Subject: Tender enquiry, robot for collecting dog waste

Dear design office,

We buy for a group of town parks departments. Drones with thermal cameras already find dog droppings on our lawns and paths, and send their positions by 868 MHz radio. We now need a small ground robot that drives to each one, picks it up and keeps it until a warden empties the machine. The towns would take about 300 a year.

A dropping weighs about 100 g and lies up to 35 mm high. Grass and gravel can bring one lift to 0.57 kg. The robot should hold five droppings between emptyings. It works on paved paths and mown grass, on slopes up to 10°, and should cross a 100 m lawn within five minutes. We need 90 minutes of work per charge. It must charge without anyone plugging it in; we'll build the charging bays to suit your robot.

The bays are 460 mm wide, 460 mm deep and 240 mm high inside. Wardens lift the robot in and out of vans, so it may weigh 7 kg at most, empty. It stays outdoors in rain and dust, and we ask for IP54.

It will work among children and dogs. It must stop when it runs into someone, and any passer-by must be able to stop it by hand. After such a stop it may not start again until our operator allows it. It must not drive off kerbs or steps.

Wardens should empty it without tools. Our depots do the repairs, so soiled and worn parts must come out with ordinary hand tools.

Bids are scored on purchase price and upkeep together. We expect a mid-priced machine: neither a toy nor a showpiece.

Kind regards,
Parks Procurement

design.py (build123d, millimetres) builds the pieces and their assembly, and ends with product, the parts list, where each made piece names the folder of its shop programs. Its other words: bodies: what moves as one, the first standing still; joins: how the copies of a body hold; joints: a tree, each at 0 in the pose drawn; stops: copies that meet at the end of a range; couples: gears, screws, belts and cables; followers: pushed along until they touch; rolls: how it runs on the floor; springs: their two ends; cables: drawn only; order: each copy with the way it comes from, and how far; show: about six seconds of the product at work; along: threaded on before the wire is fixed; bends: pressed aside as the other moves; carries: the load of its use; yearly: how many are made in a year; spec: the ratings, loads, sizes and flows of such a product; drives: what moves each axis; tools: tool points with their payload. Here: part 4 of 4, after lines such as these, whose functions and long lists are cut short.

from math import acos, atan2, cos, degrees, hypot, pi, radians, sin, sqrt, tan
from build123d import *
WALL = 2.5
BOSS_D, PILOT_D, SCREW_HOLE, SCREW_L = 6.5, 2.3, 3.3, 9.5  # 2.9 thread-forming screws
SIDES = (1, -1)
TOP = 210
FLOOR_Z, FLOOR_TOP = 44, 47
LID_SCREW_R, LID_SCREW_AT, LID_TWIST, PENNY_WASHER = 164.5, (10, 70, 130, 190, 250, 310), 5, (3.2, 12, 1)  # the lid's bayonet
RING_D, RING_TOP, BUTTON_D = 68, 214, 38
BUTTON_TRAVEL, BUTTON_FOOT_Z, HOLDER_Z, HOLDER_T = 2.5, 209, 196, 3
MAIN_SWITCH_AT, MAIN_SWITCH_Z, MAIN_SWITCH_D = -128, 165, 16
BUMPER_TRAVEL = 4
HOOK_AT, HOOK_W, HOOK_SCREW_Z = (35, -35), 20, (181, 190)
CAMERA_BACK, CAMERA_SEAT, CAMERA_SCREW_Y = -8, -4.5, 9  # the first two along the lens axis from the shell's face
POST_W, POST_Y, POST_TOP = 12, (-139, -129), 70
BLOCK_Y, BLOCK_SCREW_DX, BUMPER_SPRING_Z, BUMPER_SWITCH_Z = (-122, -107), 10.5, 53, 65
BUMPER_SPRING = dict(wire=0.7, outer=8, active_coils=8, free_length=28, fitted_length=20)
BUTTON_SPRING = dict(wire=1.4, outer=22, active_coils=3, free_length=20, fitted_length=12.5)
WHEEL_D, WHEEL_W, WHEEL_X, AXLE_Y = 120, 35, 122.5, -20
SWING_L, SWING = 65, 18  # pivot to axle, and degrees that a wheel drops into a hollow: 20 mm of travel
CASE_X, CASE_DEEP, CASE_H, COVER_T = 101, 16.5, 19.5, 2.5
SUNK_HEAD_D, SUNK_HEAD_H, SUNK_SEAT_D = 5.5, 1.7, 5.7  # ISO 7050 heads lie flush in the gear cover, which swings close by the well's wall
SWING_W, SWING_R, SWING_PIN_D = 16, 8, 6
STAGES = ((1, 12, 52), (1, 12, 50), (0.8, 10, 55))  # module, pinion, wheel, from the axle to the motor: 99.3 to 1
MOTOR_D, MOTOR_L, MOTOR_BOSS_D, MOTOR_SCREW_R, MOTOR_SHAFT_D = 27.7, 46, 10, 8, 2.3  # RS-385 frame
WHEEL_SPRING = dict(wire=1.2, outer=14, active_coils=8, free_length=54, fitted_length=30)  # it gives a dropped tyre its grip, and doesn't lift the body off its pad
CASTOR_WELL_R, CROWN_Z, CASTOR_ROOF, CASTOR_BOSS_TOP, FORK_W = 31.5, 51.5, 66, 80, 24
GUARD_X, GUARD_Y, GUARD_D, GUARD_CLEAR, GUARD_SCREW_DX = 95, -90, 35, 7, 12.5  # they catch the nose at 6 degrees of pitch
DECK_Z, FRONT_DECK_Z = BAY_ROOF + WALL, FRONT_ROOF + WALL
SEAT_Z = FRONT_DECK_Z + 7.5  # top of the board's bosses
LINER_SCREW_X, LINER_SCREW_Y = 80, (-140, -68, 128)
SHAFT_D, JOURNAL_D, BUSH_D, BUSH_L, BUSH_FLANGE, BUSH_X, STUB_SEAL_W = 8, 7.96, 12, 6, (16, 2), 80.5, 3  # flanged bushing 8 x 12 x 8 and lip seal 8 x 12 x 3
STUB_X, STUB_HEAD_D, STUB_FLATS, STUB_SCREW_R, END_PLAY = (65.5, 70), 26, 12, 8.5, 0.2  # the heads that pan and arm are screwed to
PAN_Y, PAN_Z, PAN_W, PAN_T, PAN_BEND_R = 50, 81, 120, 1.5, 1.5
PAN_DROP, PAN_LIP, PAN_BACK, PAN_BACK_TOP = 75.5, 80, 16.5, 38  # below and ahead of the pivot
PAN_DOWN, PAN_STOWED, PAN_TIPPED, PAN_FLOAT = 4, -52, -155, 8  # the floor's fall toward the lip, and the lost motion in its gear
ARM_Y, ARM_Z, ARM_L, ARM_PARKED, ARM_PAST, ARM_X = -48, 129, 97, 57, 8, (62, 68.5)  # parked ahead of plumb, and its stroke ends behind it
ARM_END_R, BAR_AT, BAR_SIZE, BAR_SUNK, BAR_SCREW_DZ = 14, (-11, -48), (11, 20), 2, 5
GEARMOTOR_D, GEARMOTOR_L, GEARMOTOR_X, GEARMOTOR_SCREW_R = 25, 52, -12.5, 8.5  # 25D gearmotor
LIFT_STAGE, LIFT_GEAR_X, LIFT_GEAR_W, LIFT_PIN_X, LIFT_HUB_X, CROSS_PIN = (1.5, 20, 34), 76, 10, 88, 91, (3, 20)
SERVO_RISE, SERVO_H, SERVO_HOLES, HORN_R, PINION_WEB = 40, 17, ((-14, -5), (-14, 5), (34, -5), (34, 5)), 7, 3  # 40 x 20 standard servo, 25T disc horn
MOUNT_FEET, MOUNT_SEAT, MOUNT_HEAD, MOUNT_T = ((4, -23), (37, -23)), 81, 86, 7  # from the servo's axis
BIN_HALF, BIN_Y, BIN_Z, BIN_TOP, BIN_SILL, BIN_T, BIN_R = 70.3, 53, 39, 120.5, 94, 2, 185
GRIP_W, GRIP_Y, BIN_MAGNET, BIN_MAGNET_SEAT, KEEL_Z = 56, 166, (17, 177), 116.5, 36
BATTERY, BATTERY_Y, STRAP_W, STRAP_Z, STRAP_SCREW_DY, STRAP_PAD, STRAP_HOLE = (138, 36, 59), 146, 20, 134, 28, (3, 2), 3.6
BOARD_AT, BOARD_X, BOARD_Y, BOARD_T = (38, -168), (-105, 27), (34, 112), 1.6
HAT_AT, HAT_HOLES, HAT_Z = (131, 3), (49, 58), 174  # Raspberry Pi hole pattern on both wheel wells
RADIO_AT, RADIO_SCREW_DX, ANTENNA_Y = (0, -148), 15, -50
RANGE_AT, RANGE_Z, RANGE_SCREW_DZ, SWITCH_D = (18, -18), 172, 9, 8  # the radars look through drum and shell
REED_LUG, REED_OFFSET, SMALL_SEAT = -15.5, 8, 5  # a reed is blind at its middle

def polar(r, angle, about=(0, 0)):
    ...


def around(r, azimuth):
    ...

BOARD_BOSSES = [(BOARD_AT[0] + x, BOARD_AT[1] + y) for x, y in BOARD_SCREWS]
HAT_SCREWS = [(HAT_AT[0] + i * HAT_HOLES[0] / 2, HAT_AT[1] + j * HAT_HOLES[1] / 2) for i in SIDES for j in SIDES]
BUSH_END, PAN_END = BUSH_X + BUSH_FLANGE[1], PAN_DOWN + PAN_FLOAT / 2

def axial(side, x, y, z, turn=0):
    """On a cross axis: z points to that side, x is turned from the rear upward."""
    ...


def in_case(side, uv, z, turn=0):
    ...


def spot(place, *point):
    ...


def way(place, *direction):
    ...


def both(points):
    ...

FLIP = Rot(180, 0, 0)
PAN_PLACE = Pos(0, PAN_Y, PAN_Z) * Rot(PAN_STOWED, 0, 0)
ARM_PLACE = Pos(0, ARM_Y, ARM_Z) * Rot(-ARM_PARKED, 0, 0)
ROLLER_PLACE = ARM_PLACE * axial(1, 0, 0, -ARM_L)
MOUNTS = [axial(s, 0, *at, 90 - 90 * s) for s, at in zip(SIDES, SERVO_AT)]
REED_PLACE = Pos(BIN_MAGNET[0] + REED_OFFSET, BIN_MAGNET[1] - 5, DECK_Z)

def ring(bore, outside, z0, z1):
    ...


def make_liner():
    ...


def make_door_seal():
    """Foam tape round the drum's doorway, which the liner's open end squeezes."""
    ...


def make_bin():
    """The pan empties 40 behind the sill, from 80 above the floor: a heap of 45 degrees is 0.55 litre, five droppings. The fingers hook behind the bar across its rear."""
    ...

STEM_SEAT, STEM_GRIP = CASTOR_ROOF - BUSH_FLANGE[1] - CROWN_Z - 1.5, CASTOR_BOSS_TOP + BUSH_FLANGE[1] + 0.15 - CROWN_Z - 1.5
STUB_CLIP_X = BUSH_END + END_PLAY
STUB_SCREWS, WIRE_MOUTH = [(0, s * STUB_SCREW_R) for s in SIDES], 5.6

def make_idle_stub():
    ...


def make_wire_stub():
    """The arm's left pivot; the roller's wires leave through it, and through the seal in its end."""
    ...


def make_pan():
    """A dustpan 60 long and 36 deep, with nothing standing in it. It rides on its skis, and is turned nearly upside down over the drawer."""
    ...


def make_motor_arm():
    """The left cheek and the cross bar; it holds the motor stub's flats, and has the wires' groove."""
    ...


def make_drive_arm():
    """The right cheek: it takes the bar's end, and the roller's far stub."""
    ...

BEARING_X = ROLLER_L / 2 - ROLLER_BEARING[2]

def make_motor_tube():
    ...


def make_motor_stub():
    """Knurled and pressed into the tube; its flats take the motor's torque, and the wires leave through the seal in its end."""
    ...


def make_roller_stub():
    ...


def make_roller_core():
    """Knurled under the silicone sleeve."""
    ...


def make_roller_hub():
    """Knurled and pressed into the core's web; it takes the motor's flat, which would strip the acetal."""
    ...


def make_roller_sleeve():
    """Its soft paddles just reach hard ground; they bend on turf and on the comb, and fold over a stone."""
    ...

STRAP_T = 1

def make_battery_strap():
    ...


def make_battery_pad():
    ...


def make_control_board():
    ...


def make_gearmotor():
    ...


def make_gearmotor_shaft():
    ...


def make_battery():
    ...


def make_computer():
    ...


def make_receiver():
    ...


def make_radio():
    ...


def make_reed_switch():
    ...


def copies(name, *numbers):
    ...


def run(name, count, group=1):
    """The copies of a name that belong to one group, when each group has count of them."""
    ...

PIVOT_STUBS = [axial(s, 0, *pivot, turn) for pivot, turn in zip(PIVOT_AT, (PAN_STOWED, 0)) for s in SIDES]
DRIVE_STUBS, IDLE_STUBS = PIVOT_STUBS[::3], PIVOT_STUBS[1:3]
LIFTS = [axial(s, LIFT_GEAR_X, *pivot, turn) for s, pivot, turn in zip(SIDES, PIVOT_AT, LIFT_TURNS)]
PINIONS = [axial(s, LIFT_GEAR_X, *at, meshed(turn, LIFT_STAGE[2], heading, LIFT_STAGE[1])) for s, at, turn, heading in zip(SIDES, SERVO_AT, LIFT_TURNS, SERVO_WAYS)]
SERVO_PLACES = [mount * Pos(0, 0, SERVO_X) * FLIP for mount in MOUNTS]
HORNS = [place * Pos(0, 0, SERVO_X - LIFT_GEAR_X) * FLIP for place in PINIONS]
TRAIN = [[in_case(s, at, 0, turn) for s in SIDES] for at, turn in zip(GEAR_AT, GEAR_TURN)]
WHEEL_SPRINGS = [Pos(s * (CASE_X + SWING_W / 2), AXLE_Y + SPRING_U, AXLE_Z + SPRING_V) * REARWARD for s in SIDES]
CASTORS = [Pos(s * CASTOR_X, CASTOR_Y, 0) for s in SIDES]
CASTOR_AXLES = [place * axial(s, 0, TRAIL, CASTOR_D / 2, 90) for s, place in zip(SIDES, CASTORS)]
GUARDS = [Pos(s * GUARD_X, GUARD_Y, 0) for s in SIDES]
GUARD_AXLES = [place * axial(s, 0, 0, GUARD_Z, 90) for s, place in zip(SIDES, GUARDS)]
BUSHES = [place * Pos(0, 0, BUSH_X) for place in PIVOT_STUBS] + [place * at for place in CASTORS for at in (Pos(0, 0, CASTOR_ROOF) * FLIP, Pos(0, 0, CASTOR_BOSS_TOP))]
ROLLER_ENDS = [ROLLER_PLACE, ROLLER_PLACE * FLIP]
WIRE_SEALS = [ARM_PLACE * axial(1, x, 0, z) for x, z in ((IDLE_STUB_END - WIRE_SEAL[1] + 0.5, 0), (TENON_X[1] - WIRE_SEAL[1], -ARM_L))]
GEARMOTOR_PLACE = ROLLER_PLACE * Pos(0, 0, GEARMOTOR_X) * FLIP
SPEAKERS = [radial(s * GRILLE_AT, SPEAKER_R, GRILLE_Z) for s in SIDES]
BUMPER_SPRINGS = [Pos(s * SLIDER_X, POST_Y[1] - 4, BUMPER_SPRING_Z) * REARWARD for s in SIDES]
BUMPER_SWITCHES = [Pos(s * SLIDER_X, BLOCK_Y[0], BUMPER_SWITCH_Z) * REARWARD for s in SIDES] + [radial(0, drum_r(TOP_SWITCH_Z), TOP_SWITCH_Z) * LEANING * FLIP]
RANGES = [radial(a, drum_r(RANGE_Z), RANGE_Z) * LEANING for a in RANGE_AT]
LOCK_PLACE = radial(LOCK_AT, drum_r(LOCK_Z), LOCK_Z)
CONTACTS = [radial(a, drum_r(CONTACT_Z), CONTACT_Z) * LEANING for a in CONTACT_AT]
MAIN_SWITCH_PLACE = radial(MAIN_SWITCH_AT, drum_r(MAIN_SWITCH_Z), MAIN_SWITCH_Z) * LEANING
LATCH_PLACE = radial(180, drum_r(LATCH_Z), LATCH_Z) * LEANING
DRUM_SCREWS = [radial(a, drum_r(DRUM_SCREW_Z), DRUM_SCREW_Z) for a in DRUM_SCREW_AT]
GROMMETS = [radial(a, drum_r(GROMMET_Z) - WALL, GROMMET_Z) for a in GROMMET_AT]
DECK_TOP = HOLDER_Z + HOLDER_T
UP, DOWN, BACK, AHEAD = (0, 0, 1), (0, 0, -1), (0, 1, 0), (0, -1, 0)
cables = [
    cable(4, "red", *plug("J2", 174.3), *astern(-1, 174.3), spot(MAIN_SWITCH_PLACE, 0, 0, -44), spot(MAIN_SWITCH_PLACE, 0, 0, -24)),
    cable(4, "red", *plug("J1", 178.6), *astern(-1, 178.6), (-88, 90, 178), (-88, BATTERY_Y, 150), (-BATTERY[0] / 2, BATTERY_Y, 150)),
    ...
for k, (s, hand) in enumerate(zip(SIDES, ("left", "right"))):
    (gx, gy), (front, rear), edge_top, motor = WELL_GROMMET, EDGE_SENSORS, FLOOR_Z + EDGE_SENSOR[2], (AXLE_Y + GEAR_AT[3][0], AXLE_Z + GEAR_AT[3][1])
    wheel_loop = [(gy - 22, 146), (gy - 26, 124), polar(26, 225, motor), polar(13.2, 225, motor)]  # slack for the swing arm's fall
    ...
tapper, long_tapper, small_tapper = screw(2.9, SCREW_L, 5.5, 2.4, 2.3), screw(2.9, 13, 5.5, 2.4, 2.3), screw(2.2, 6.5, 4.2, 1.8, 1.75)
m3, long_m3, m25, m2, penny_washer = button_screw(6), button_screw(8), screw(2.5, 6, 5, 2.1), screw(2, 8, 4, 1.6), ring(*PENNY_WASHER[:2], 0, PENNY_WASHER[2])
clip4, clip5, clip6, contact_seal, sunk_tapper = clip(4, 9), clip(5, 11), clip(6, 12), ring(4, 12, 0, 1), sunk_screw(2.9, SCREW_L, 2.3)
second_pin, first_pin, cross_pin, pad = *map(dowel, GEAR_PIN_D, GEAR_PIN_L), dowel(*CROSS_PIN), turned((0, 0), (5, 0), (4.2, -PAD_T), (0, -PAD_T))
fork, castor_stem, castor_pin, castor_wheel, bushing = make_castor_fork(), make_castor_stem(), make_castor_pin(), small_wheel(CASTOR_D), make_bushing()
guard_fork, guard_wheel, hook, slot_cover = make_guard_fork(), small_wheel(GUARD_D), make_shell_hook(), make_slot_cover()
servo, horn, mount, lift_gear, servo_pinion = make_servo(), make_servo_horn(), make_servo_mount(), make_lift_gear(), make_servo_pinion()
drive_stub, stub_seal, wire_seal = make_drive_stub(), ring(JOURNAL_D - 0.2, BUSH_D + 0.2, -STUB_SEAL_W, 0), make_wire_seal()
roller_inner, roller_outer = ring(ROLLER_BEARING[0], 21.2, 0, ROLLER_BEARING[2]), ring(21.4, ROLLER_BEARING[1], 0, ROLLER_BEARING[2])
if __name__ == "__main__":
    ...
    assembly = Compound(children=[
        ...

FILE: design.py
        *[place * Pos(0, 0, CROWN_Z + 1.5) * castor_stem for place in CASTORS],  # Castor stem
        *[place * Pos(0, 0, CROWN_Z + 1.55 + STEM_GRIP) * clip6 for place in CASTORS],  # Stem clip
        *[place * castor_wheel for place in CASTOR_AXLES],  # Castor wheel
        *[place * Pos(0, 0, -FORK_W / 2) * castor_pin for place in CASTOR_AXLES + GUARD_AXLES],  # Castor pin
        *[place * Pos(0, 0, FORK_W / 2 + 0.1) * clip4 for place in CASTOR_AXLES + GUARD_AXLES],  # Castor clip
        *[place * guard_fork for place in GUARDS],  # Guard fork
        *[place * guard_wheel for place in GUARD_AXLES],  # Guard wheel
        *[place * Pos(s * GUARD_SCREW_DX, 0, FLOOR_TOP) * tapper for place in GUARDS for s in SIDES],  # Guard screw
        *[place * bushing for place in BUSHES],  # Bushing
        Location() * make_liner(),  # Liner-1
        Location() * make_door_seal(),  # Door seal-1
        *[Pos(s * LINER_SCREW_X, y, FLOOR_Z) * FLIP * tapper for s in SIDES for y in LINER_SCREW_Y],  # Liner screw
        *[place * Pos(0, 0, BUSH_X - BUSH_L - 0.1) * stub_seal for place in PIVOT_STUBS],  # Stub seal
        *[place * drive_stub for place in DRIVE_STUBS],  # Drive stub
        IDLE_STUBS[0] * make_idle_stub(),  # Idle stub-1
        IDLE_STUBS[1] * make_wire_stub(),  # Wire stub-1
        *[place * Pos(0, 0, STUB_CLIP_X + 0.05) * clip6 for place in IDLE_STUBS],  # Stub clip
        PAN_PLACE * make_pan(),  # Pan-1
        *[place * Pos(*at, STUB_X[0] - PAN_T) * FLIP * m3 for place in PIVOT_STUBS[:2] for at in STUB_SCREWS],  # Pan screw
        ARM_PLACE * make_motor_arm(),  # Motor arm-1

        ARM_PLACE * make_drive_arm(),  # Drive arm-1
        *[place * Pos(*at, ARM_X[0]) * FLIP * long_m3 for place in PIVOT_STUBS[2:] for at in STUB_SCREWS],  # Arm screw
        *[ARM_PLACE * axial(-1, ARM_X[1] - WALL, BAR_AT[0], BAR_AT[1] + s * BAR_SCREW_DZ) * tapper for s in SIDES],  # Bar screw
        ROLLER_PLACE * make_motor_tube(),  # Motor tube-1
        ROLLER_PLACE * make_motor_stub(),  # Motor stub-1
        ROLLER_ENDS[1] * make_roller_stub(),  # Roller stub-1
        *[place * wire_seal for place in WIRE_SEALS],  # Wire seal
        GEARMOTOR_PLACE * make_gearmotor(),  # Roller gearmotor-1
        GEARMOTOR_PLACE * make_gearmotor_shaft(),  # Roller shaft-1
        *[GEARMOTOR_PLACE * Pos(s * GEARMOTOR_SCREW_R, 0, WALL) * m3 for s in SIDES],  # Gearmotor screw
        *[place * Pos(0, 0, BEARING_X) * roller_inner for place in ROLLER_ENDS],  # Roller inner ring
        *[place * Pos(0, 0, BEARING_X) * roller_outer for place in ROLLER_ENDS],  # Roller outer ring
        ROLLER_PLACE * make_roller_core(),  # Roller core-1
        ROLLER_PLACE * make_roller_hub(),  # Roller hub-1
        ROLLER_PLACE * make_roller_sleeve(),  # Roller sleeve-1
        *[place * lift_gear for place in LIFTS],  # Lift gear
        *[place * Pos(-CROSS_PIN[1] / 2, 0, LIFT_PIN_X) * Rot(0, 90, 0) * cross_pin for place in DRIVE_STUBS],  # Cross pin
        *[place * mount for place in MOUNTS],  # Servo mount
        *[place * Pos(*foot, MOUNT_HEAD) * long_tapper for place in MOUNTS for foot in MOUNT_FEET],  # Mount screw
        *[place * servo for place in SERVO_PLACES],  # Servo
        *[place * horn for place in HORNS],  # Servo horn
        *[place * Pos(at) * FLIP * tapper for place in SERVO_PLACES for at in SERVO_HOLES],  # Servo screw
        *[place * servo_pinion for place in PINIONS],  # Servo pinion
        *[place * Pos(*polar(HORN_R, a), SERVO_H + PINION_WEB) * m3 for place in HORNS for a in range(0, 360, 90)],  # Pinion screw
        Location() * make_bin(),  # Bin-1
        Pos(*BIN_MAGNET, BIN_MAGNET_SEAT) * ring(2.5, 8, 0, 2),  # Drawer magnet-1
        Pos(*BIN_MAGNET, BIN_MAGNET_SEAT + 2) * small_tapper,  # Magnet screw-1
        REED_PLACE * make_reed_switch(),  # Reed switch-1
        REED_PLACE * Pos(REED_LUG, 0, SMALL_SEAT + 1.5) * small_tapper,  # Reed screw-1
        Pos(0, BATTERY_Y, DECK_Z) * make_battery(),  # Battery-1
        Pos(0, BATTERY_Y, DECK_Z + BATTERY[2]) * make_battery_pad(),  # Battery pad-1
        Pos(0, BATTERY_Y, STRAP_Z) * make_battery_strap(),  # Battery strap-1
        *[Pos(0, BATTERY_Y + s * STRAP_SCREW_DY, STRAP_Z + STRAP_T) * tapper for s in SIDES],  # Strap screw
        Pos(*BOARD_AT, SEAT_Z) * make_control_board(),  # Control board-1
        *[Pos(x, y, SEAT_Z + BOARD_T) * tapper for x, y in BOARD_BOSSES],  # Board screw
        Pos(*HAT_AT, HAT_Z) * make_computer(),  # Computer-1
        Pos(-HAT_AT[0], HAT_AT[1], HAT_Z) * make_receiver(),  # Satellite receiver-1
        Pos(*RADIO_AT, FRONT_DECK_Z + SMALL_SEAT) * make_radio(),  # Radio-1
        *[Pos(x, y, HAT_Z + 1.6) * small_tapper for x, y in both(HAT_SCREWS)],  # Card screw
        *[Pos(RADIO_AT[0] + s * RADIO_SCREW_DX, RADIO_AT[1], FRONT_DECK_Z + SMALL_SEAT + 1.6) * small_tapper for s in SIDES],  # Radio screw
    ])


# ================================================================ the product
def made(material, finish, *names, **more):
    return {name: {"folder": name.lower().replace(" ", "_"), "material": material, "finish": finish, **more} for name in names}


def bought(what, *names, **more):
    return {name: {"bought": what, **more} for name in names}


def tapped(d, pitch, z0, z1, *places):
    return [{"male": False, "d": d, "pitch": pitch, "from": [x, y, z0], "to": [x, y, z1]} for x, y in places]


def stud(d, pitch, z0, z1):
    return [{"male": True, "d": d, "pitch": pitch, "from": [0, 0, z0], "to": [0, 0, z1]}]


def put(names, direction=None, travel=None, **more):
    names = [names] if isinstance(names, str) else names
    return {"put": names, **({"from": direction, "travel": travel} if direction else {}), **more}


def group(name, steps, *how, **more):
    return [{"group": name, "steps": steps}, put("@" + name, *how, **more)]


def times(direction, length):
    return [round(v * length, 3) for v in direction]


def hinge(name, on, moves, at, axis=(1, 0, 0), **more):
    return {"name": name, "type": "hinge", "on": on, "moves": moves, "at": at, "axis": axis, **more}


WHITE, GREEN, BLACK, GREY = "#f4f4f4 plastic", "#56b07b plastic", "#26282b plastic", "#8a8d90 plastic"
LEFT, RIGHT = (1, 0, 0), (-1, 0, 0)
WHEEL_MOTOR = "brushed motor RS-385 12 V 15 W, knurled shaft, sealed, with two-channel Hall encoder"
GEARMOTOR = "sealed brushed motor 25D 12 V 7 W, with 47:1 gearhead"
SERVO = "waterproof metal-gear serial bus servo 40 kg cm 6 V 360 degrees, with position, current and temperature feedback, torque limit and 25T disc horn"
STOP_SWITCH, BUMPER_SWITCH = "sealed latching push switch 12 x 12, latches at 1.5 of 3 mm stroke, 12 V 1 A", "sealed plunger switch 8 mm, 5 mm stroke, 3 N return force, 5 V"
pieces = {
    **made("PC-ABS", GREY, "Chassis"),
    **made("ASA", WHITE, "Drum", "Lid", "Top disc", "Front shell", "Bottom lip", "Camera dome", "Bezel"),
    **made("ASA", GREEN, "Arc"), **made("ASA", "#c1121c plastic", "Button"), **made("ASA", "#f9c000 plastic", "Button ring"),  # an emergency stop's colours
    **made("PP", "#c9ccce plastic", "Liner"), **made("PP", WHITE, "Bin"),
    **made("PA6-GF30", BLACK, "Left gearcase", "Right gearcase", "Left gear cover", "Right gear cover", "Wheel hub"),
    **made("PA6", "#e6dfc8 plastic", "First cluster"), **made("acetal (POM)", "white plastic", "Second cluster", "Lift gear", "Roller core"),
    **made("PA12", "#3c3f43 plastic", "Button holder", "Camera bracket", "Speaker ring", "Shell hook", "Left slider", "Right slider", "Switch block", "Slot cover", "Left carrier", "Right carrier",
           "Castor fork", "Guard fork", "Motor arm", "Drive arm", "Servo mount", "Latch"),
    **made("rubber EPDM", "black rubber", "Tyre"), **made("silicone", "#56b07b rubber", "Roller sleeve"), **made("foam", "#d8d8d8 rubber", "Lid seal", "Disc seal", "Button seal", "Floor gasket", "Battery pad"),
    **made("stainless steel 303", "stainless steel", "Axle", "Seal sleeve", "Swing pin", "Castor stem", "Castor pin"),
    **made("stainless steel 303", "stainless steel", "Drive stub", "Idle stub", "Wire stub", threads=tapped(3, 0.5, *STUB_X, *STUB_SCREWS)),
    **made("stainless steel 304", "#4a4d50 paint", "Pan"), **made("stainless steel 304", "stainless steel", "Keel plate", "Battery strap", "Wheel spring", "Bumper spring", "Button spring"),
    **made("steel C45", "blackened steel", "Wheel gear"), **made("aluminium 6061-T6", "aluminium", "Motor tube", "Motor stub", "Roller stub"),
    **made("brass C360", "brass", "Motor pinion", "Servo pinion", "Roller hub"), **made("brass C360", "nickel", "Charging contact"),
    **made("FR4", "green plastic", "Control board"),
    **bought("TAPPING 2.9x9.5", "Ring screw", "Disc screw", "Lid screw", "Drum screw", "Slider screw", "Block screw", "Edge screw", "Liner screw", "Bar screw", "Strap screw",
             "Hook screw", "Guard screw", "Servo screw", "Board screw", "Latch screw", finish="stainless steel"),
    **bought("TAPPING 2.9x13", "Dome screw", "Carrier screw", "Keel screw", "Mount screw", finish="stainless steel"), **bought("TAPPING 2.9x22", "Lock screw", finish="stainless steel"),
    **bought("countersunk thread-forming screw 2.9 x 9.5, ISO 7050 head", "Cover screw", material="stainless steel 304", finish="stainless steel", grams=0.5, threads=stud(2.9, -1.3, -SUNK_HEAD_H, -SCREW_L)),
    **bought("TAPPING 2.2x6.5", "Card screw", "Radio screw", "Reed screw", "Magnet screw", finish="stainless steel"),
    # Machine screws and the contacts' nuts go in with thread locker
    **bought("ISO7380 M3x6", "Range screw", "Gearmotor screw", "Pinion screw", "Pan screw", finish="stainless steel"),
    **bought("ISO7380 M3x8", "Arm screw", finish="stainless steel"), **bought("penny washer 3.2 x 12 x 1", "Latch washer", "Lid washer", material="stainless steel 304", finish="stainless steel", grams=0.8),
    **bought("flat sealing washer 4 x 12 x 1 EPDM", "Contact seal", material="rubber EPDM", finish="black rubber", grams=0.1), **bought("ring magnet 8 x 2.5 x 2, nickel plated", "Drawer magnet", finish="nickel", grams=0.7),
    **bought("ISO7045 M2.5x6", "Motor screw"), **bought("ISO7045 M2x8", "Camera screw"),
    **bought("ISO7089 M4", "Contact washer"), **bought("ISO4032 M4", "Contact nut"), **bought("ORING 8x2", "Latch seal", finish="black rubber"),
    **bought("DIN6799 4", "Castor clip", finish="stainless steel"), **bought("DIN6799 5", "Swing clip", finish="stainless steel"), **bought("DIN6799 6", "Wheel clip", "Stem clip", "Stub clip", finish="stainless steel"),
    **bought("ISO2338 3x22", "First pin"), **bought("ISO2338 4x24", "Second pin"), **bought("ISO2338 3x20", "Cross pin"),
    **bought("BEARING 608", "Inner ring", "Outer ring"), **bought("FOOT 10x3", "Stop pad"), **bought("ORING 25x1.5", "Bezel seal", finish="black rubber"),
    **bought("BEARING 6903", "Roller inner ring", "Roller outer ring", finish="stainless steel"),  # stainless, with two rubber seals
    **bought("flanged polymer plain bearing 8 x 12 x 8, flange 16 x 2", "Bushing", material="PA6", finish="#3c3f43 plastic", grams=0.8),
    **bought("nylon wheel 50 x 16, bore 5", "Castor wheel", material="PA6", finish=BLACK, grams=12), **bought("nylon wheel 35 x 16, bore 5", "Guard wheel", material="PA6", finish=BLACK, grams=8),
    **bought("radial shaft seal 8x12x3 NBR", "Stub seal", material="rubber NBR", finish="black rubber", grams=0.4),
    **bought("two-hole silicone wire seal 5 x 3", "Wire seal", material="silicone", finish="#b02a26 rubber", grams=0.1),
    **bought("radial shaft seal 12x22x5 NBR", "Shaft seal", material="rubber NBR", finish="black rubber", grams=3),
    **bought("split sealing grommet 20 mm EPDM", "Wall grommet", "Well grommet", material="rubber EPDM", finish="black rubber", grams=1.5),
    **bought("self-adhesive closed-cell foam tape 2.5 x 1.5", "Door seal", material="foam", finish="#d8d8d8 rubber", grams=0.2),
    **bought("coated glass window 10 x 1", "Window", material="glass", finish="clear", grams=0.2),
    **bought(WHEEL_MOTOR, "Wheel motor", finish="zinc steel", grams=90, threads=tapped(2.5, 0.45, 0, -4, (MOTOR_SCREW_R, 0), (-MOTOR_SCREW_R, 0))), **bought(WHEEL_MOTOR, "Wheel rotor", finish="steel", grams=1.4),
    **bought(GEARMOTOR, "Roller gearmotor", finish="zinc steel", grams=86, threads=tapped(3, 0.5, 0, -5.5, (GEARMOTOR_SCREW_R, 0), (-GEARMOTOR_SCREW_R, 0))), **bought(GEARMOTOR, "Roller shaft", finish="steel", grams=2),
    **bought(SERVO, "Servo", finish="#b02a26 plastic", grams=66), **bought(SERVO, "Servo horn", finish="aluminium", grams=6, threads=tapped(3, 0.5, SERVO_H, SERVO_H - 3.5, *[polar(HORN_R, a) for a in range(0, 360, 90)])),
    **bought(STOP_SWITCH, "Stop switch", finish=BLACK, grams=2, threads=stud(SWITCH_D, 0.75, 0, -6.5)), **bought(BUMPER_SWITCH, "Bumper switch", finish=BLACK, grams=2, threads=stud(SWITCH_D, 0.75, 1, 19)),
    **bought("panel nut M8x0.75", "Panel nut", finish="nickel", grams=0.6, threads=tapped(SWITCH_D, 0.75, 0, 2, (0, 0))),
    **bought(STOP_SWITCH, "Stop plunger", finish=BLACK, grams=0.2), **bought(BUMPER_SWITCH, "Bumper plunger", finish=BLACK, grams=0.2),
    **bought("sealed latching main switch M16, 12 V 15 A", "Main switch", finish="stainless steel", grams=14, threads=stud(MAIN_SWITCH_D, 1, 0, -16)),
    **bought("panel nut M16x1", "Switch nut", finish="nickel", grams=3, threads=tapped(MAIN_SWITCH_D, 1, 0, 3, (0, 0))),
    **bought("USB camera module 25 x 25, 5 V, conformally coated, with M12 lens", "Camera", finish="#101216 plastic", grams=12, threads=tapped(2, 0.4, 0, 6, (0, CAMERA_SCREW_Y), (0, -CAMERA_SCREW_Y))),
    **bought("waterproof speaker 50 mm 8 ohm 1 W", "Speaker", finish="#707274 plastic", grams=12),
    **bought("infrared edge sensor 5 V, sealed", "Edge sensor", finish=BLACK, grams=3),
    **bought("60 GHz radar range sensor module 5 V, 2 m, I2C", "Range sensor", finish=BLACK, grams=6, threads=tapped(3, 0.5, 0, -5, (0, RANGE_SCREW_DZ), (0, -RANGE_SCREW_DZ))),
    **bought("flange-mount reed switch 5 V", "Reed switch", finish=BLACK, grams=3),
    **bought("lithium polymer battery 3S 11.1 V 8 Ah, with protection circuit and thermistor", "Battery", finish="#2a56a8 plastic", grams=630),
    **bought("Raspberry Pi 4 single-board computer 5 V 6 W, with heat sink", "Computer", finish="#1f7a3a plastic", grams=56),
    **bought("RTK satellite receiver with inertial sensor, HAT 65 x 56, 5 V", "Satellite receiver", finish="#b02a26 plastic", grams=22),
    **bought("868 MHz radio module with aerial, 5 V", "Radio", finish="#2a56a8 plastic", grams=6),
    **bought("self-adhesive satellite patch antenna 38 x 38", "Antenna", finish="#d8c9a8 plastic", grams=28),
}

bodies = {
    "frame": ["Chassis-1"],
    "bumper": ["Front shell-1", "Bottom lip-1", "Camera dome-1", "Bezel-1", "Bezel seal-1", "Window-1", "Camera-1", "Camera bracket-1", "Left slider-1", "Right slider-1",
               *run("Camera screw", 2), *run("Dome screw", 3), *run("Speaker ring", 2), *run("Speaker", 2), *run("Slider screw", 4)],
    "button": ["Button-1"], "stop plunger": ["Stop plunger-1"], "bin": ["Bin-1", "Drawer magnet-1", "Magnet screw-1"], "latch": ["Latch-1", "Latch washer-1", "Latch screw-1"],
    "pan gear": ["Lift gear-1"], "pan": ["Pan-1", "Drive stub-1", "Idle stub-1", "Stub clip-1", "Cross pin-1", *run("Pan screw", 4)], "top plunger": ["Bumper plunger-3"],
    "roller arm": ["Motor arm-1", "Drive arm-1", "Drive stub-2", "Wire stub-1", "Stub clip-2", "Lift gear-2", "Cross pin-2", "Motor tube-1", "Motor stub-1", "Roller stub-1", "Roller gearmotor-1",
                   *run("Arm screw", 4), *run("Bar screw", 2), *run("Gearmotor screw", 2), *run("Wire seal", 2), *run("Roller inner ring", 2)],
    "roller": ["Roller core-1", "Roller hub-1", "Roller sleeve-1", "Roller shaft-1", *run("Roller outer ring", 2)],
    "pan pinion": ["Servo pinion-1", "Servo horn-1", *run("Pinion screw", 4, 1)], "arm pinion": ["Servo pinion-2", "Servo horn-2", *run("Pinion screw", 4, 2)],
}
PAN_LOWERED = {"pan lift": PAN_END - PAN_STOWED, "pan float": PAN_DOWN - PAN_END}  # on level ground the skis hold it in the middle of its float: 5 mm of ground each way
PAN_EMPTIED = {"pan lift": PAN_TIPPED + PAN_FLOAT - PAN_STOWED, "pan float": -PAN_FLOAT}
joints = [
    hinge("pan lift", "frame", "pan gear", (0, PAN_Y, PAN_Z), range=[PAN_EMPTIED["pan lift"], PAN_LOWERED["pan lift"]]),
    hinge("pan float", "pan gear", "pan", (LIFT_PIN_X, PAN_Y, PAN_Z), range=[-PAN_FLOAT, 0]),
    hinge("roller arm", "frame", "roller arm", (0, ARM_Y, ARM_Z), range=[0, ARM_PARKED + ARM_PAST], after=PAN_LOWERED),
    hinge("roller spin", "roller arm", "roller", spot(ROLLER_PLACE, 0, 0, 0)),
    hinge("pan servo", "frame", "pan pinion", spot(HORNS[0], 0, 0, SERVO_H)), hinge("arm servo", "frame", "arm pinion", spot(HORNS[1], 0, 0, SERVO_H)),
    {"name": "bumper", "type": "slide", "on": "frame", "moves": "bumper", "at": (0, POST_Y[1], BUMPER_SPRING_Z), "axis": BACK, "range": [0, BUMPER_TRAVEL]},
    {"name": "top bumper switch", "type": "slide", "on": "frame", "moves": "top plunger", "at": spot(BUMPER_SWITCHES[2], 0, 0, 0), "axis": way(BUMPER_SWITCHES[2], 0, 0, 1), "range": [0, BUMPER_TRAVEL]},
    {"name": "stop button", "type": "slide", "on": "frame", "moves": "button", "at": (0, 0, RING_TOP), "axis": DOWN, "range": [0, BUTTON_TRAVEL]},
    {"name": "stop switch", "type": "slide", "on": "frame", "moves": "stop plunger", "at": (0, 0, BUTTON_FOOT_Z), "axis": DOWN, "range": [0, BUTTON_TRAVEL]},
    hinge("latch", "frame", "latch", spot(LATCH_PLACE, 0, 0, 0), way(LATCH_PLACE, 0, 0, 1), holds_by=["Latch seal-1", "Latch-1"]),
    {"name": "drawer", "type": "slide", "on": "frame", "moves": "bin", "at": (0, 100, BIN_Z), "axis": BACK, "range": [0, 185], "comes_out": True, "after": {"latch": 180}},
]
stops = [{"joint": "bumper", "at": at, "between": ["Left slider-1", "Chassis-1"]} for at in (0, BUMPER_TRAVEL)]
stops += [{"joint": "stop button", "at": 0, "between": ["Button-1", "Button ring-1"]}, {"joint": "stop button", "at": BUTTON_TRAVEL, "between": ["Button-1", "Button holder-1"]},
          {"joint": "drawer", "at": 0, "between": ["Bin-1", "Chassis-1"]}, *[{"joint": "pan float", "at": at, "between": ["Cross pin-1", "Lift gear-1"]} for at in (-PAN_FLOAT, 0)]]
couples = [{"follows": follows, "drive": drive, "ratio": -LIFT_STAGE[2] / LIFT_STAGE[1], "between": [f"Servo pinion-{n}", f"Lift gear-{n}"]} for n, follows, drive in ((1, "pan servo", "pan lift"), (2, "arm servo", "roller arm"))]
# Each servo gives 1.2 N m for long and 3.4 at stall, through 20 to 34 teeth; the controller slows it to 120 degrees a second at the joint.
# Its torque limit is set to the rated torque (17 N at the comb). If it lags, or the roller's current rises, the controller backs off; a pan that can't tip right over means a full drawer.
drives = [{"joint": joint, "by": [f"Servo-{n}", f"Servo horn-{n}"], "rated": 1.9, "peak": 5.3, "speed": 120} for n, joint in ((1, "pan lift"), (2, "roller arm"))]
drives += [{"joint": "roller spin", "by": ["Roller gearmotor-1", "Roller shaft-1"], "rated": 0.3, "peak": 0.6, "speed": 1080}]
followers = [{"joint": "stop switch", "between": ["Stop plunger-1", "Button-1"], "toward": -1}, {"joint": "top bumper switch", "between": ["Bumper plunger-3", "Front shell-1"], "toward": -1}]
springs = [{"copy": "Button spring-1", "from": ["frame", (0, 0, DECK_TOP)], "to": ["button", (0, 0, DECK_TOP + BUTTON_SPRING["fitted_length"])]}]
joins = [["Arc-1", "Lid-1", "glue"], ["Antenna-1", "Lid-1", "glue"], ["Bottom lip-1", "Front shell-1", "glue"], ["Bezel-1", "Camera dome-1", "glue"], ["Window-1", "Bezel-1", "glue"],
         ["Camera dome-1", "Front shell-1", "glue"], ["Camera bracket-1", "Front shell-1", "glue"], *[[name, "Chassis-1", "glue"] for name in run("Edge sensor", 4) + run("Slot cover", 2)],
         ["Roller sleeve-1", "Roller core-1", "press"], ["Roller hub-1", "Roller core-1", "press"], ["Motor stub-1", "Motor tube-1", "press"],
         ["Wire seal-1", "Wire stub-1", "press"], ["Wire seal-2", "Motor stub-1", "press"], ["Roller inner ring-1", "Motor stub-1", "press"], ["Roller inner ring-2", "Roller stub-1", "press"],
         *[[name, "Roller core-1", "press"] for name in run("Roller outer ring", 2)], ["Cross pin-2", "Lift gear-2", "press"],
         *[[name, "Liner-1", "press"] for name in run("Bushing", 4) + run("Stub seal", 4)], *[[name, "Chassis-1", "press"] for name in run("Bushing", 4, 2)],
         ["Bezel seal-1", "Bezel-1", "press"], ["Battery pad-1", "Battery strap-1", "glue"], ["Door seal-1", "Drum-1", "glue"]]
under_floor, on_shell, on_liner = [], [], []
for n, s, hand in ((1, 1, "left"), (2, -1, "right")):
    case, cover, carrier, slider = (f"{hand.title()} {name}-1" for name in ("gearcase", "gear cover", "carrier", "slider"))
    arm, out, inward, k = f"{hand} swing arm", (s, 0, 0), (-s, 0, 0), n - 1
    my = lambda *names: [f"{name}-{n}" for name in names]
    rings, pads = list(zip(run("Inner ring", 2, n), run("Outer ring", 2, n))), run("Stop pad", 2, n)
    bodies.update({
        arm: [case, cover, *my("Wheel motor", "First pin", "Second pin", "Shaft seal"), *run("Outer ring", 2, n), *run("Cover screw", 4, n), *run("Motor screw", 2, n)],
        f"{hand} wheel": [*my("Wheel hub", "Tyre", "Axle", "Wheel gear", "Seal sleeve", "Wheel clip"), *run("Inner ring", 2, n)],
        f"{hand} second cluster": my("Second cluster"), f"{hand} first cluster": my("First cluster"), f"{hand} rotor": my("Wheel rotor", "Motor pinion"),
        f"{hand} castor fork": my("Castor fork", "Castor stem", "Stem clip", "Castor pin", "Castor clip"), f"{hand} castor wheel": my("Castor wheel"),
        f"{hand} guard wheel": my("Guard wheel"), f"{hand} plunger": my("Bumper plunger")})
    train = [f"{hand} {name}" for name in ("wheel", "second cluster", "first cluster", "rotor")]
    gears = my("Wheel gear", "Second cluster", "First cluster", "Motor pinion")
    # The robot's weight holds each swing arm on its upper pad; the spring only keeps the tyre down in a hollow.
    joints += [hinge(f"{hand} suspension", "frame", arm, spot(in_case(s, (SWING_L, 0), SWING_W / 2), 0, 0, 0), range=[0, SWING], lifted=True, holds_by="load"),
               *[hinge(name, arm, name, spot(places[k], 0, 0, z)) for name, places, z in zip(train, TRAIN, (WHEEL_X + WHEEL_W / 2 - CASE_X, 8, 8, 11))],
               hinge(f"{hand} castor swivel", "frame", f"{hand} castor fork", spot(CASTORS[k], 0, 0, CASTOR_ROOF), UP),
               hinge(f"{hand} castor wheel", f"{hand} castor fork", f"{hand} castor wheel", spot(CASTOR_AXLES[k], 0, 0, 0)), hinge(f"{hand} guard wheel", "frame", f"{hand} guard wheel", spot(GUARD_AXLES[k], 0, 0, 0)),
               {"name": f"{hand} bumper switch", "type": "slide", "on": "frame", "moves": f"{hand} plunger", "at": spot(BUMPER_SWITCHES[k], 0, 0, 0), "axis": BACK, "range": [0, BUMPER_TRAVEL]}]
    followers += [{"joint": f"{hand} bumper switch", "between": [f"Bumper plunger-{n}", slider], "toward": -1}]
    stops += [{"joint": f"{hand} suspension", "at": at, "between": [case, name]} for at, name in zip((SWING, 0), pads)]
    couples += [{"follows": train[i + 1], "drive": train[i], "ratio": -wheel / small, "between": [gears[i + 1], gears[i]]} for i, (_, small, wheel) in enumerate(STAGES)]
    # The motor gives 13 mN m at 6400 rpm, and 27 at the driver's limit, which keeps the last pinion's teeth under 0.6 of yield; three spur stages pass on 80 per cent.
    # They are greased, and the gear cover's joint has liquid gasket
    drives += [{"joint": train[0], "by": my("Wheel motor", "Wheel rotor"), "rated": 1, "peak": 2.1, "speed": 384}]
    springs += [{"copy": f"Wheel spring-{n}", "from": [arm, spot(WHEEL_SPRINGS[k], 0, 0, 0)], "to": ["frame", spot(WHEEL_SPRINGS[k], 0, 0, WHEEL_SPRING["fitted_length"])]},
                {"copy": f"Bumper spring-{n}", "from": ["bumper", spot(BUMPER_SPRINGS[k], 0, 0, 0)], "to": ["frame", spot(BUMPER_SPRINGS[k], 0, 0, BUMPER_SPRING["fitted_length"])]}]
    joins += [[*my("Wheel gear", "Axle"), "press"], [*my("Motor pinion", "Wheel rotor"), "press"], [*my("Tyre", "Wheel hub"), "glue"], [*my("Castor stem", "Castor fork"), "press"],
              [*my("Seal sleeve", "Axle"), "press"], [*my("Cross pin", "Drive stub"), "press"], [*my("Speaker", "Speaker ring"), "glue"], [f"Speaker ring-{n}", "Front shell-1", "glue"],
              *[[name, case, "press"] for name in my("First pin", "Second pin", "Shaft seal") + run("Outer ring", 2, n)], [pads[0], carrier, "glue"], [pads[1], "Chassis-1", "glue"]]
    under_floor += [
        put(pads[1], DOWN, 130),
        *group(f"{hand} cartridge", [
            put(case), put(list(rings[0]), inward, 30), put(list(rings[1]), out, 25), put(my("Shaft seal"), out, 10),
            *group(f"{hand} axle", [put(my("Axle")), put(my("Wheel gear"), out, 55)], inward, 65), put(my("Seal sleeve"), out, 25),
            *group(f"{hand} motor", [put(my("Wheel motor", "Wheel rotor")), put(my("Motor pinion"), inward, 10)], out, 20), put(run("Motor screw", 2, n), inward, 25),
            put(my("First pin", "Second pin"), inward, 25), put(my("First cluster"), inward, 25), put(my("Second cluster"), inward, 25), put(cover, inward, 10), put(run("Cover screw", 4, n), inward, 15),
            put(my("Wheel spring"), BACK, 40),
            *group(f"{hand} carrier", [put(carrier), put(pads[0], path=[[0, 0, 4], [0, -40, 0]])], BACK, 50),
            put(my("Swing pin"), inward, 35), put(my("Swing clip"), BACK, 20),
            *group(f"{hand} wheel", [put(my("Wheel hub")), put(my("Tyre"), out, 40)], out, 45), put(my("Wheel clip"), path=[[0, -12, 0], times(out, 20)])], DOWN, 140),
        put(run("Carrier screw", 3, n), DOWN, 15),
        put(f"Bushing-{2 * n + 3}", DOWN, 35), put(f"Bushing-{2 * n + 4}", UP, 15),
        *group(f"{hand} castor", [put(my("Castor fork")), put(my("Castor stem"), DOWN, 65), put(my("Castor wheel"), DOWN, 45), put(my("Castor pin"), inward, 35), put(my("Castor clip"), DOWN, 15)], DOWN, 50),
        put(my("Stem clip"), path=[[-12, 0, 0], [0, 0, 120]]),
        *group(f"{hand} guard", [put(my("Guard fork")), put(my("Guard wheel"), DOWN, 30), put(f"Castor pin-{n + 2}", inward, 35), put(f"Castor clip-{n + 2}", DOWN, 15)], DOWN, 15),
        put(run("Guard screw", 2, n), UP, 15), put(slider, DOWN, 35),
        *group(f"{hand} bumper block", [put(my("Switch block")), put(my("Bumper switch", "Bumper plunger"), AHEAD, 25), put(my("Panel nut"), BACK, 10), put(my("Bumper spring"), AHEAD, 25)], path=[[0, 0, 0.5], [0, 5, 0], [0, 0, 130]]),
        put(run("Block screw", 2, n), DOWN, 15), put(my("Slot cover"), UP, 30)]
    on_shell += group(f"{hand} speaker", [put(my("Speaker ring")), put(my("Speaker"), way(SPEAKERS[k], 0, 0, -1), 10)], way(SPEAKERS[k], 0, 0, -1), 40)
    on_liner += [put(my("Lift gear"), out, 20), put(my("Cross pin"), way(DRIVE_STUBS[k], 1, 0, 0), 45),
                 *group(f"{hand} servo", [put(my("Servo mount")), put(my("Servo", "Servo horn"), out, 30), put(run("Servo screw", 4, n), out, 15), put(my("Servo pinion"), inward, 15),
                                          put(run("Pinion screw", 4, n), inward, 15)], out, 25), put(run("Mount screw", 2, n), out, 30)]

order = [
    put("Chassis-1"), put("Keel plate-1", DOWN, 10), put(run("Keel screw", 4), DOWN, 20), put("Floor gasket-1", UP, 145), *under_floor, put(run("Edge sensor", 4), UP, 20), put(run("Edge screw", 4), UP, 15),
    *group("pickup", [
        put("Liner-1"), *[put(copies(name, n, n + 2), side, 20) for name in ("Stub seal", "Bushing") for n, side in ((1, LEFT), (2, RIGHT))],
        put(["Drive stub-1", "Wire stub-1"], RIGHT, 30), put(["Idle stub-1", "Drive stub-2"], LEFT, 30), *[put(f"Stub clip-{n + 1}", way(place, -1, 0, 0), 20) for n, place in enumerate(IDLE_STUBS)],
        put("Wire seal-1", LEFT, 10),
        *group("roller head", [
            *group("drum motor", [
                put("Roller core-1"), put("Roller hub-1", RIGHT, 45), put("Roller sleeve-1", LEFT, 120),
                *group("motor end", [put("Motor tube-1"), put(["Roller gearmotor-1", "Roller shaft-1"], LEFT, 80), put(run("Gearmotor screw", 2), RIGHT, 15), put("Motor stub-1", LEFT, 10),
                                     put("Wire seal-2", LEFT, 10), put(["Roller inner ring-1", "Roller outer ring-1"], LEFT, 20)], LEFT, 90),
                *group("far end", [put("Roller stub-1"), put(["Roller inner ring-2", "Roller outer ring-2"], RIGHT, 20)], RIGHT, 15)]),
            put("Motor arm-1", LEFT, 130), put("Drive arm-1", RIGHT, 15), put(run("Bar screw", 2), RIGHT, 15)], DOWN, 110),
        put(run("Arm screw", 2, 1), RIGHT, 15), put(run("Arm screw", 2, 2), LEFT, 15),
        put("Pan-1", DOWN, 70), put(run("Pan screw", 2, 1), RIGHT, 15), put(run("Pan screw", 2, 2), LEFT, 15), *on_liner,
        put("Control board-1", UP, 30), put(run("Board screw", 4), UP, 15), put("Radio-1", UP, 30), put(run("Radio screw", 2), UP, 15), put("Reed switch-1", UP, 15), put("Reed screw-1", UP, 15),
        put("Battery-1", UP, 30), *group("strap", [put("Battery strap-1"), put("Battery pad-1", DOWN, 60)], UP, 65), put(run("Strap screw", 2), UP, 15)], UP, 160),
    put(run("Liner screw", 6), DOWN, 15), put(run("Well grommet", 2), UP, 10), put(["Computer-1", "Satellite receiver-1"], UP, 30), put(run("Card screw", 8), UP, 15),
    *group("drawer", [put("Bin-1"), put("Drawer magnet-1", UP, 10), put("Magnet screw-1", UP, 15)], BACK, 190),
    *group("housing", [
        put("Drum-1"), put("Door seal-1", AHEAD, 10), *[put(f"Wall grommet-{n + 1}", way(place, 0, 0, 1), 10) for n, place in enumerate(GROMMETS)],
        *[put(f"{name}-{n + 1}", way(CONTACTS[n], 0, 0, s), 15) for n in range(2) for name, s in (("Contact seal", 1), ("Charging contact", 1), ("Contact washer", -1), ("Contact nut", -1))],
        put("Main switch-1", way(MAIN_SWITCH_PLACE, 0, 0, 1), 30), put("Switch nut-1", way(MAIN_SWITCH_PLACE, 0, 0, -1), 30),
        *group("latch", [put("Latch-1"), put("Latch seal-1", way(LATCH_PLACE, 0, 0, -1), 10)], way(LATCH_PLACE, 0, 0, 1), 15), *[put(name, way(LATCH_PLACE, 0, 0, -1), 15) for name in ("Latch washer-1", "Latch screw-1")],
        put(["Bumper switch-3", "Bumper plunger-3"], way(BUMPER_SWITCHES[2], 0, 0, -1), 25), put("Panel nut-3", way(BUMPER_SWITCHES[2], 0, 0, 1), 25),
        *[step for n, place in enumerate(RANGES, 1) for step in (put(f"Range sensor-{n}", way(place, 0, 0, -1), 15), put(run("Range screw", 2, n), way(place, 0, 0, 1), 15))],
        *[step for n, a in enumerate(HOOK_AT, 1) for step in (put(f"Shell hook-{n}", (*around(1, a), 0), 15), put(run("Hook screw", 2, n), (*around(-1, a), 0), 15))],
        put("Lid seal-1", UP, 10)], UP, 180),
    *[put(f"Drum screw-{n + 1}", way(place, 0, 0, 1), 15) for n, place in enumerate(DRUM_SCREWS)],
    *group("bumper", [
        put("Front shell-1"), put("Bottom lip-1", DOWN, 20), *on_shell,
        *group("dome", [put("Camera dome-1"), *group("bezel", [put("Bezel-1"), put("Window-1", BACK, 10), put("Bezel seal-1", AHEAD, 10)], AHEAD, 10)], AHEAD, 20),
        *group("camera", [put("Camera bracket-1"), put("Camera-1", AHEAD, 15), put(run("Camera screw", 2), BACK, 15)], BACK, 30), put(run("Dome screw", 3), BACK, 20)], path=[[0, 0, 8], [0, -230, 0]]),
    put(run("Slider screw", 4), DOWN, 15),
    # All leads are plugged in through the open top; the lid's two have service loops, so that it can be held 100 above the drum.
    *group("lid", [
        put("Lid-1"), put("Arc-1", UP, 15), put("Antenna-1", DOWN, 15), put("Disc seal-1", UP, 10),
        *group("disc", [put("Top disc-1"), *group("ring", [put("Button ring-1"), put("Button seal-1", DOWN, 10)], UP, 15), put("Button-1", DOWN, 20), put("Button spring-1", DOWN, 25),
                        *group("stop switch", [put("Button holder-1"), put(["Stop switch-1", "Stop plunger-1"], UP, 20), put("Panel nut-4", DOWN, 10)], DOWN, 25), put(run("Ring screw", 2), DOWN, 20)], UP, 25),
        put(run("Disc screw", 4), DOWN, 15), put(run("Lid washer", 6), DOWN, 10), put(run("Lid screw", 6), DOWN, 15)], UP, 40, turn={"at": (0, 0, TOP), "axis": UP, "angle": LID_TWIST}),
    put("Lock screw-1", way(LOCK_PLACE, 0, 0, 1), 30),
]

product = {
    "name": "Patroldog waste collecting robot",
    "yearly": 300,
    "pieces": pieces, "bodies": bodies, "joins": joins, "joints": joints, "stops": stops, "couples": couples, "followers": followers, "drives": drives, "springs": springs, "cables": cables, "order": order,
    "rolls": {"along": AHEAD, "wheels": [["left wheel", "Tyre-1"], ["right wheel", "Tyre-2"], ["left castor wheel", "Castor wheel-1"], ["right castor wheel", "Castor wheel-2"]]},
    "bends": [["Roller sleeve-1", "Pan-1"]],
    "tools": [{"on": "Pan-1", "at": spot(PAN_PLACE, 0, -(PAN_LIP + PAN_BACK) / 2, -(PAN_DROP + PAN_BACK_TOP) / 2), "payload_kg": 0.57}],  # what the lift bears; one dropping weighs 0.1
    "carries": [{"on": ["Bin-1"], "newtons": 5}],
    "show": [
        {"move": {"roll": 250}, "seconds": 0.9},
        {"move": PAN_LOWERED, "seconds": 0.6},  # short of the dropping
        {"move": {"roll": 290, "roller arm": ARM_PARKED / 2, "roller spin": 540}, "seconds": 0.6},  # the comb creeps up to it, and the roller comes down beyond it
        {"move": {"roll": 340, "roller arm": ARM_PARKED + ARM_PAST, "roller spin": 1440}, "seconds": 1},
        {"move": {"roller arm": 0, "roller spin": 1800}, "seconds": 0.6},
        {"move": PAN_EMPTIED, "seconds": 1.4},
        {"move": {"pan lift": 0, "pan float": 0, "roll": 450}, "seconds": 0.9},
        {"move": {"latch": 180}, "seconds": 0.4},
        {"move": {"drawer": 120}, "seconds": 0.8},
    ],
    "spec": {"grams": 6300, "size": [403, 410, RING_TOP], "volts": 11.1, "watts": 35, "run_hours": 2, "ip": 54},
}
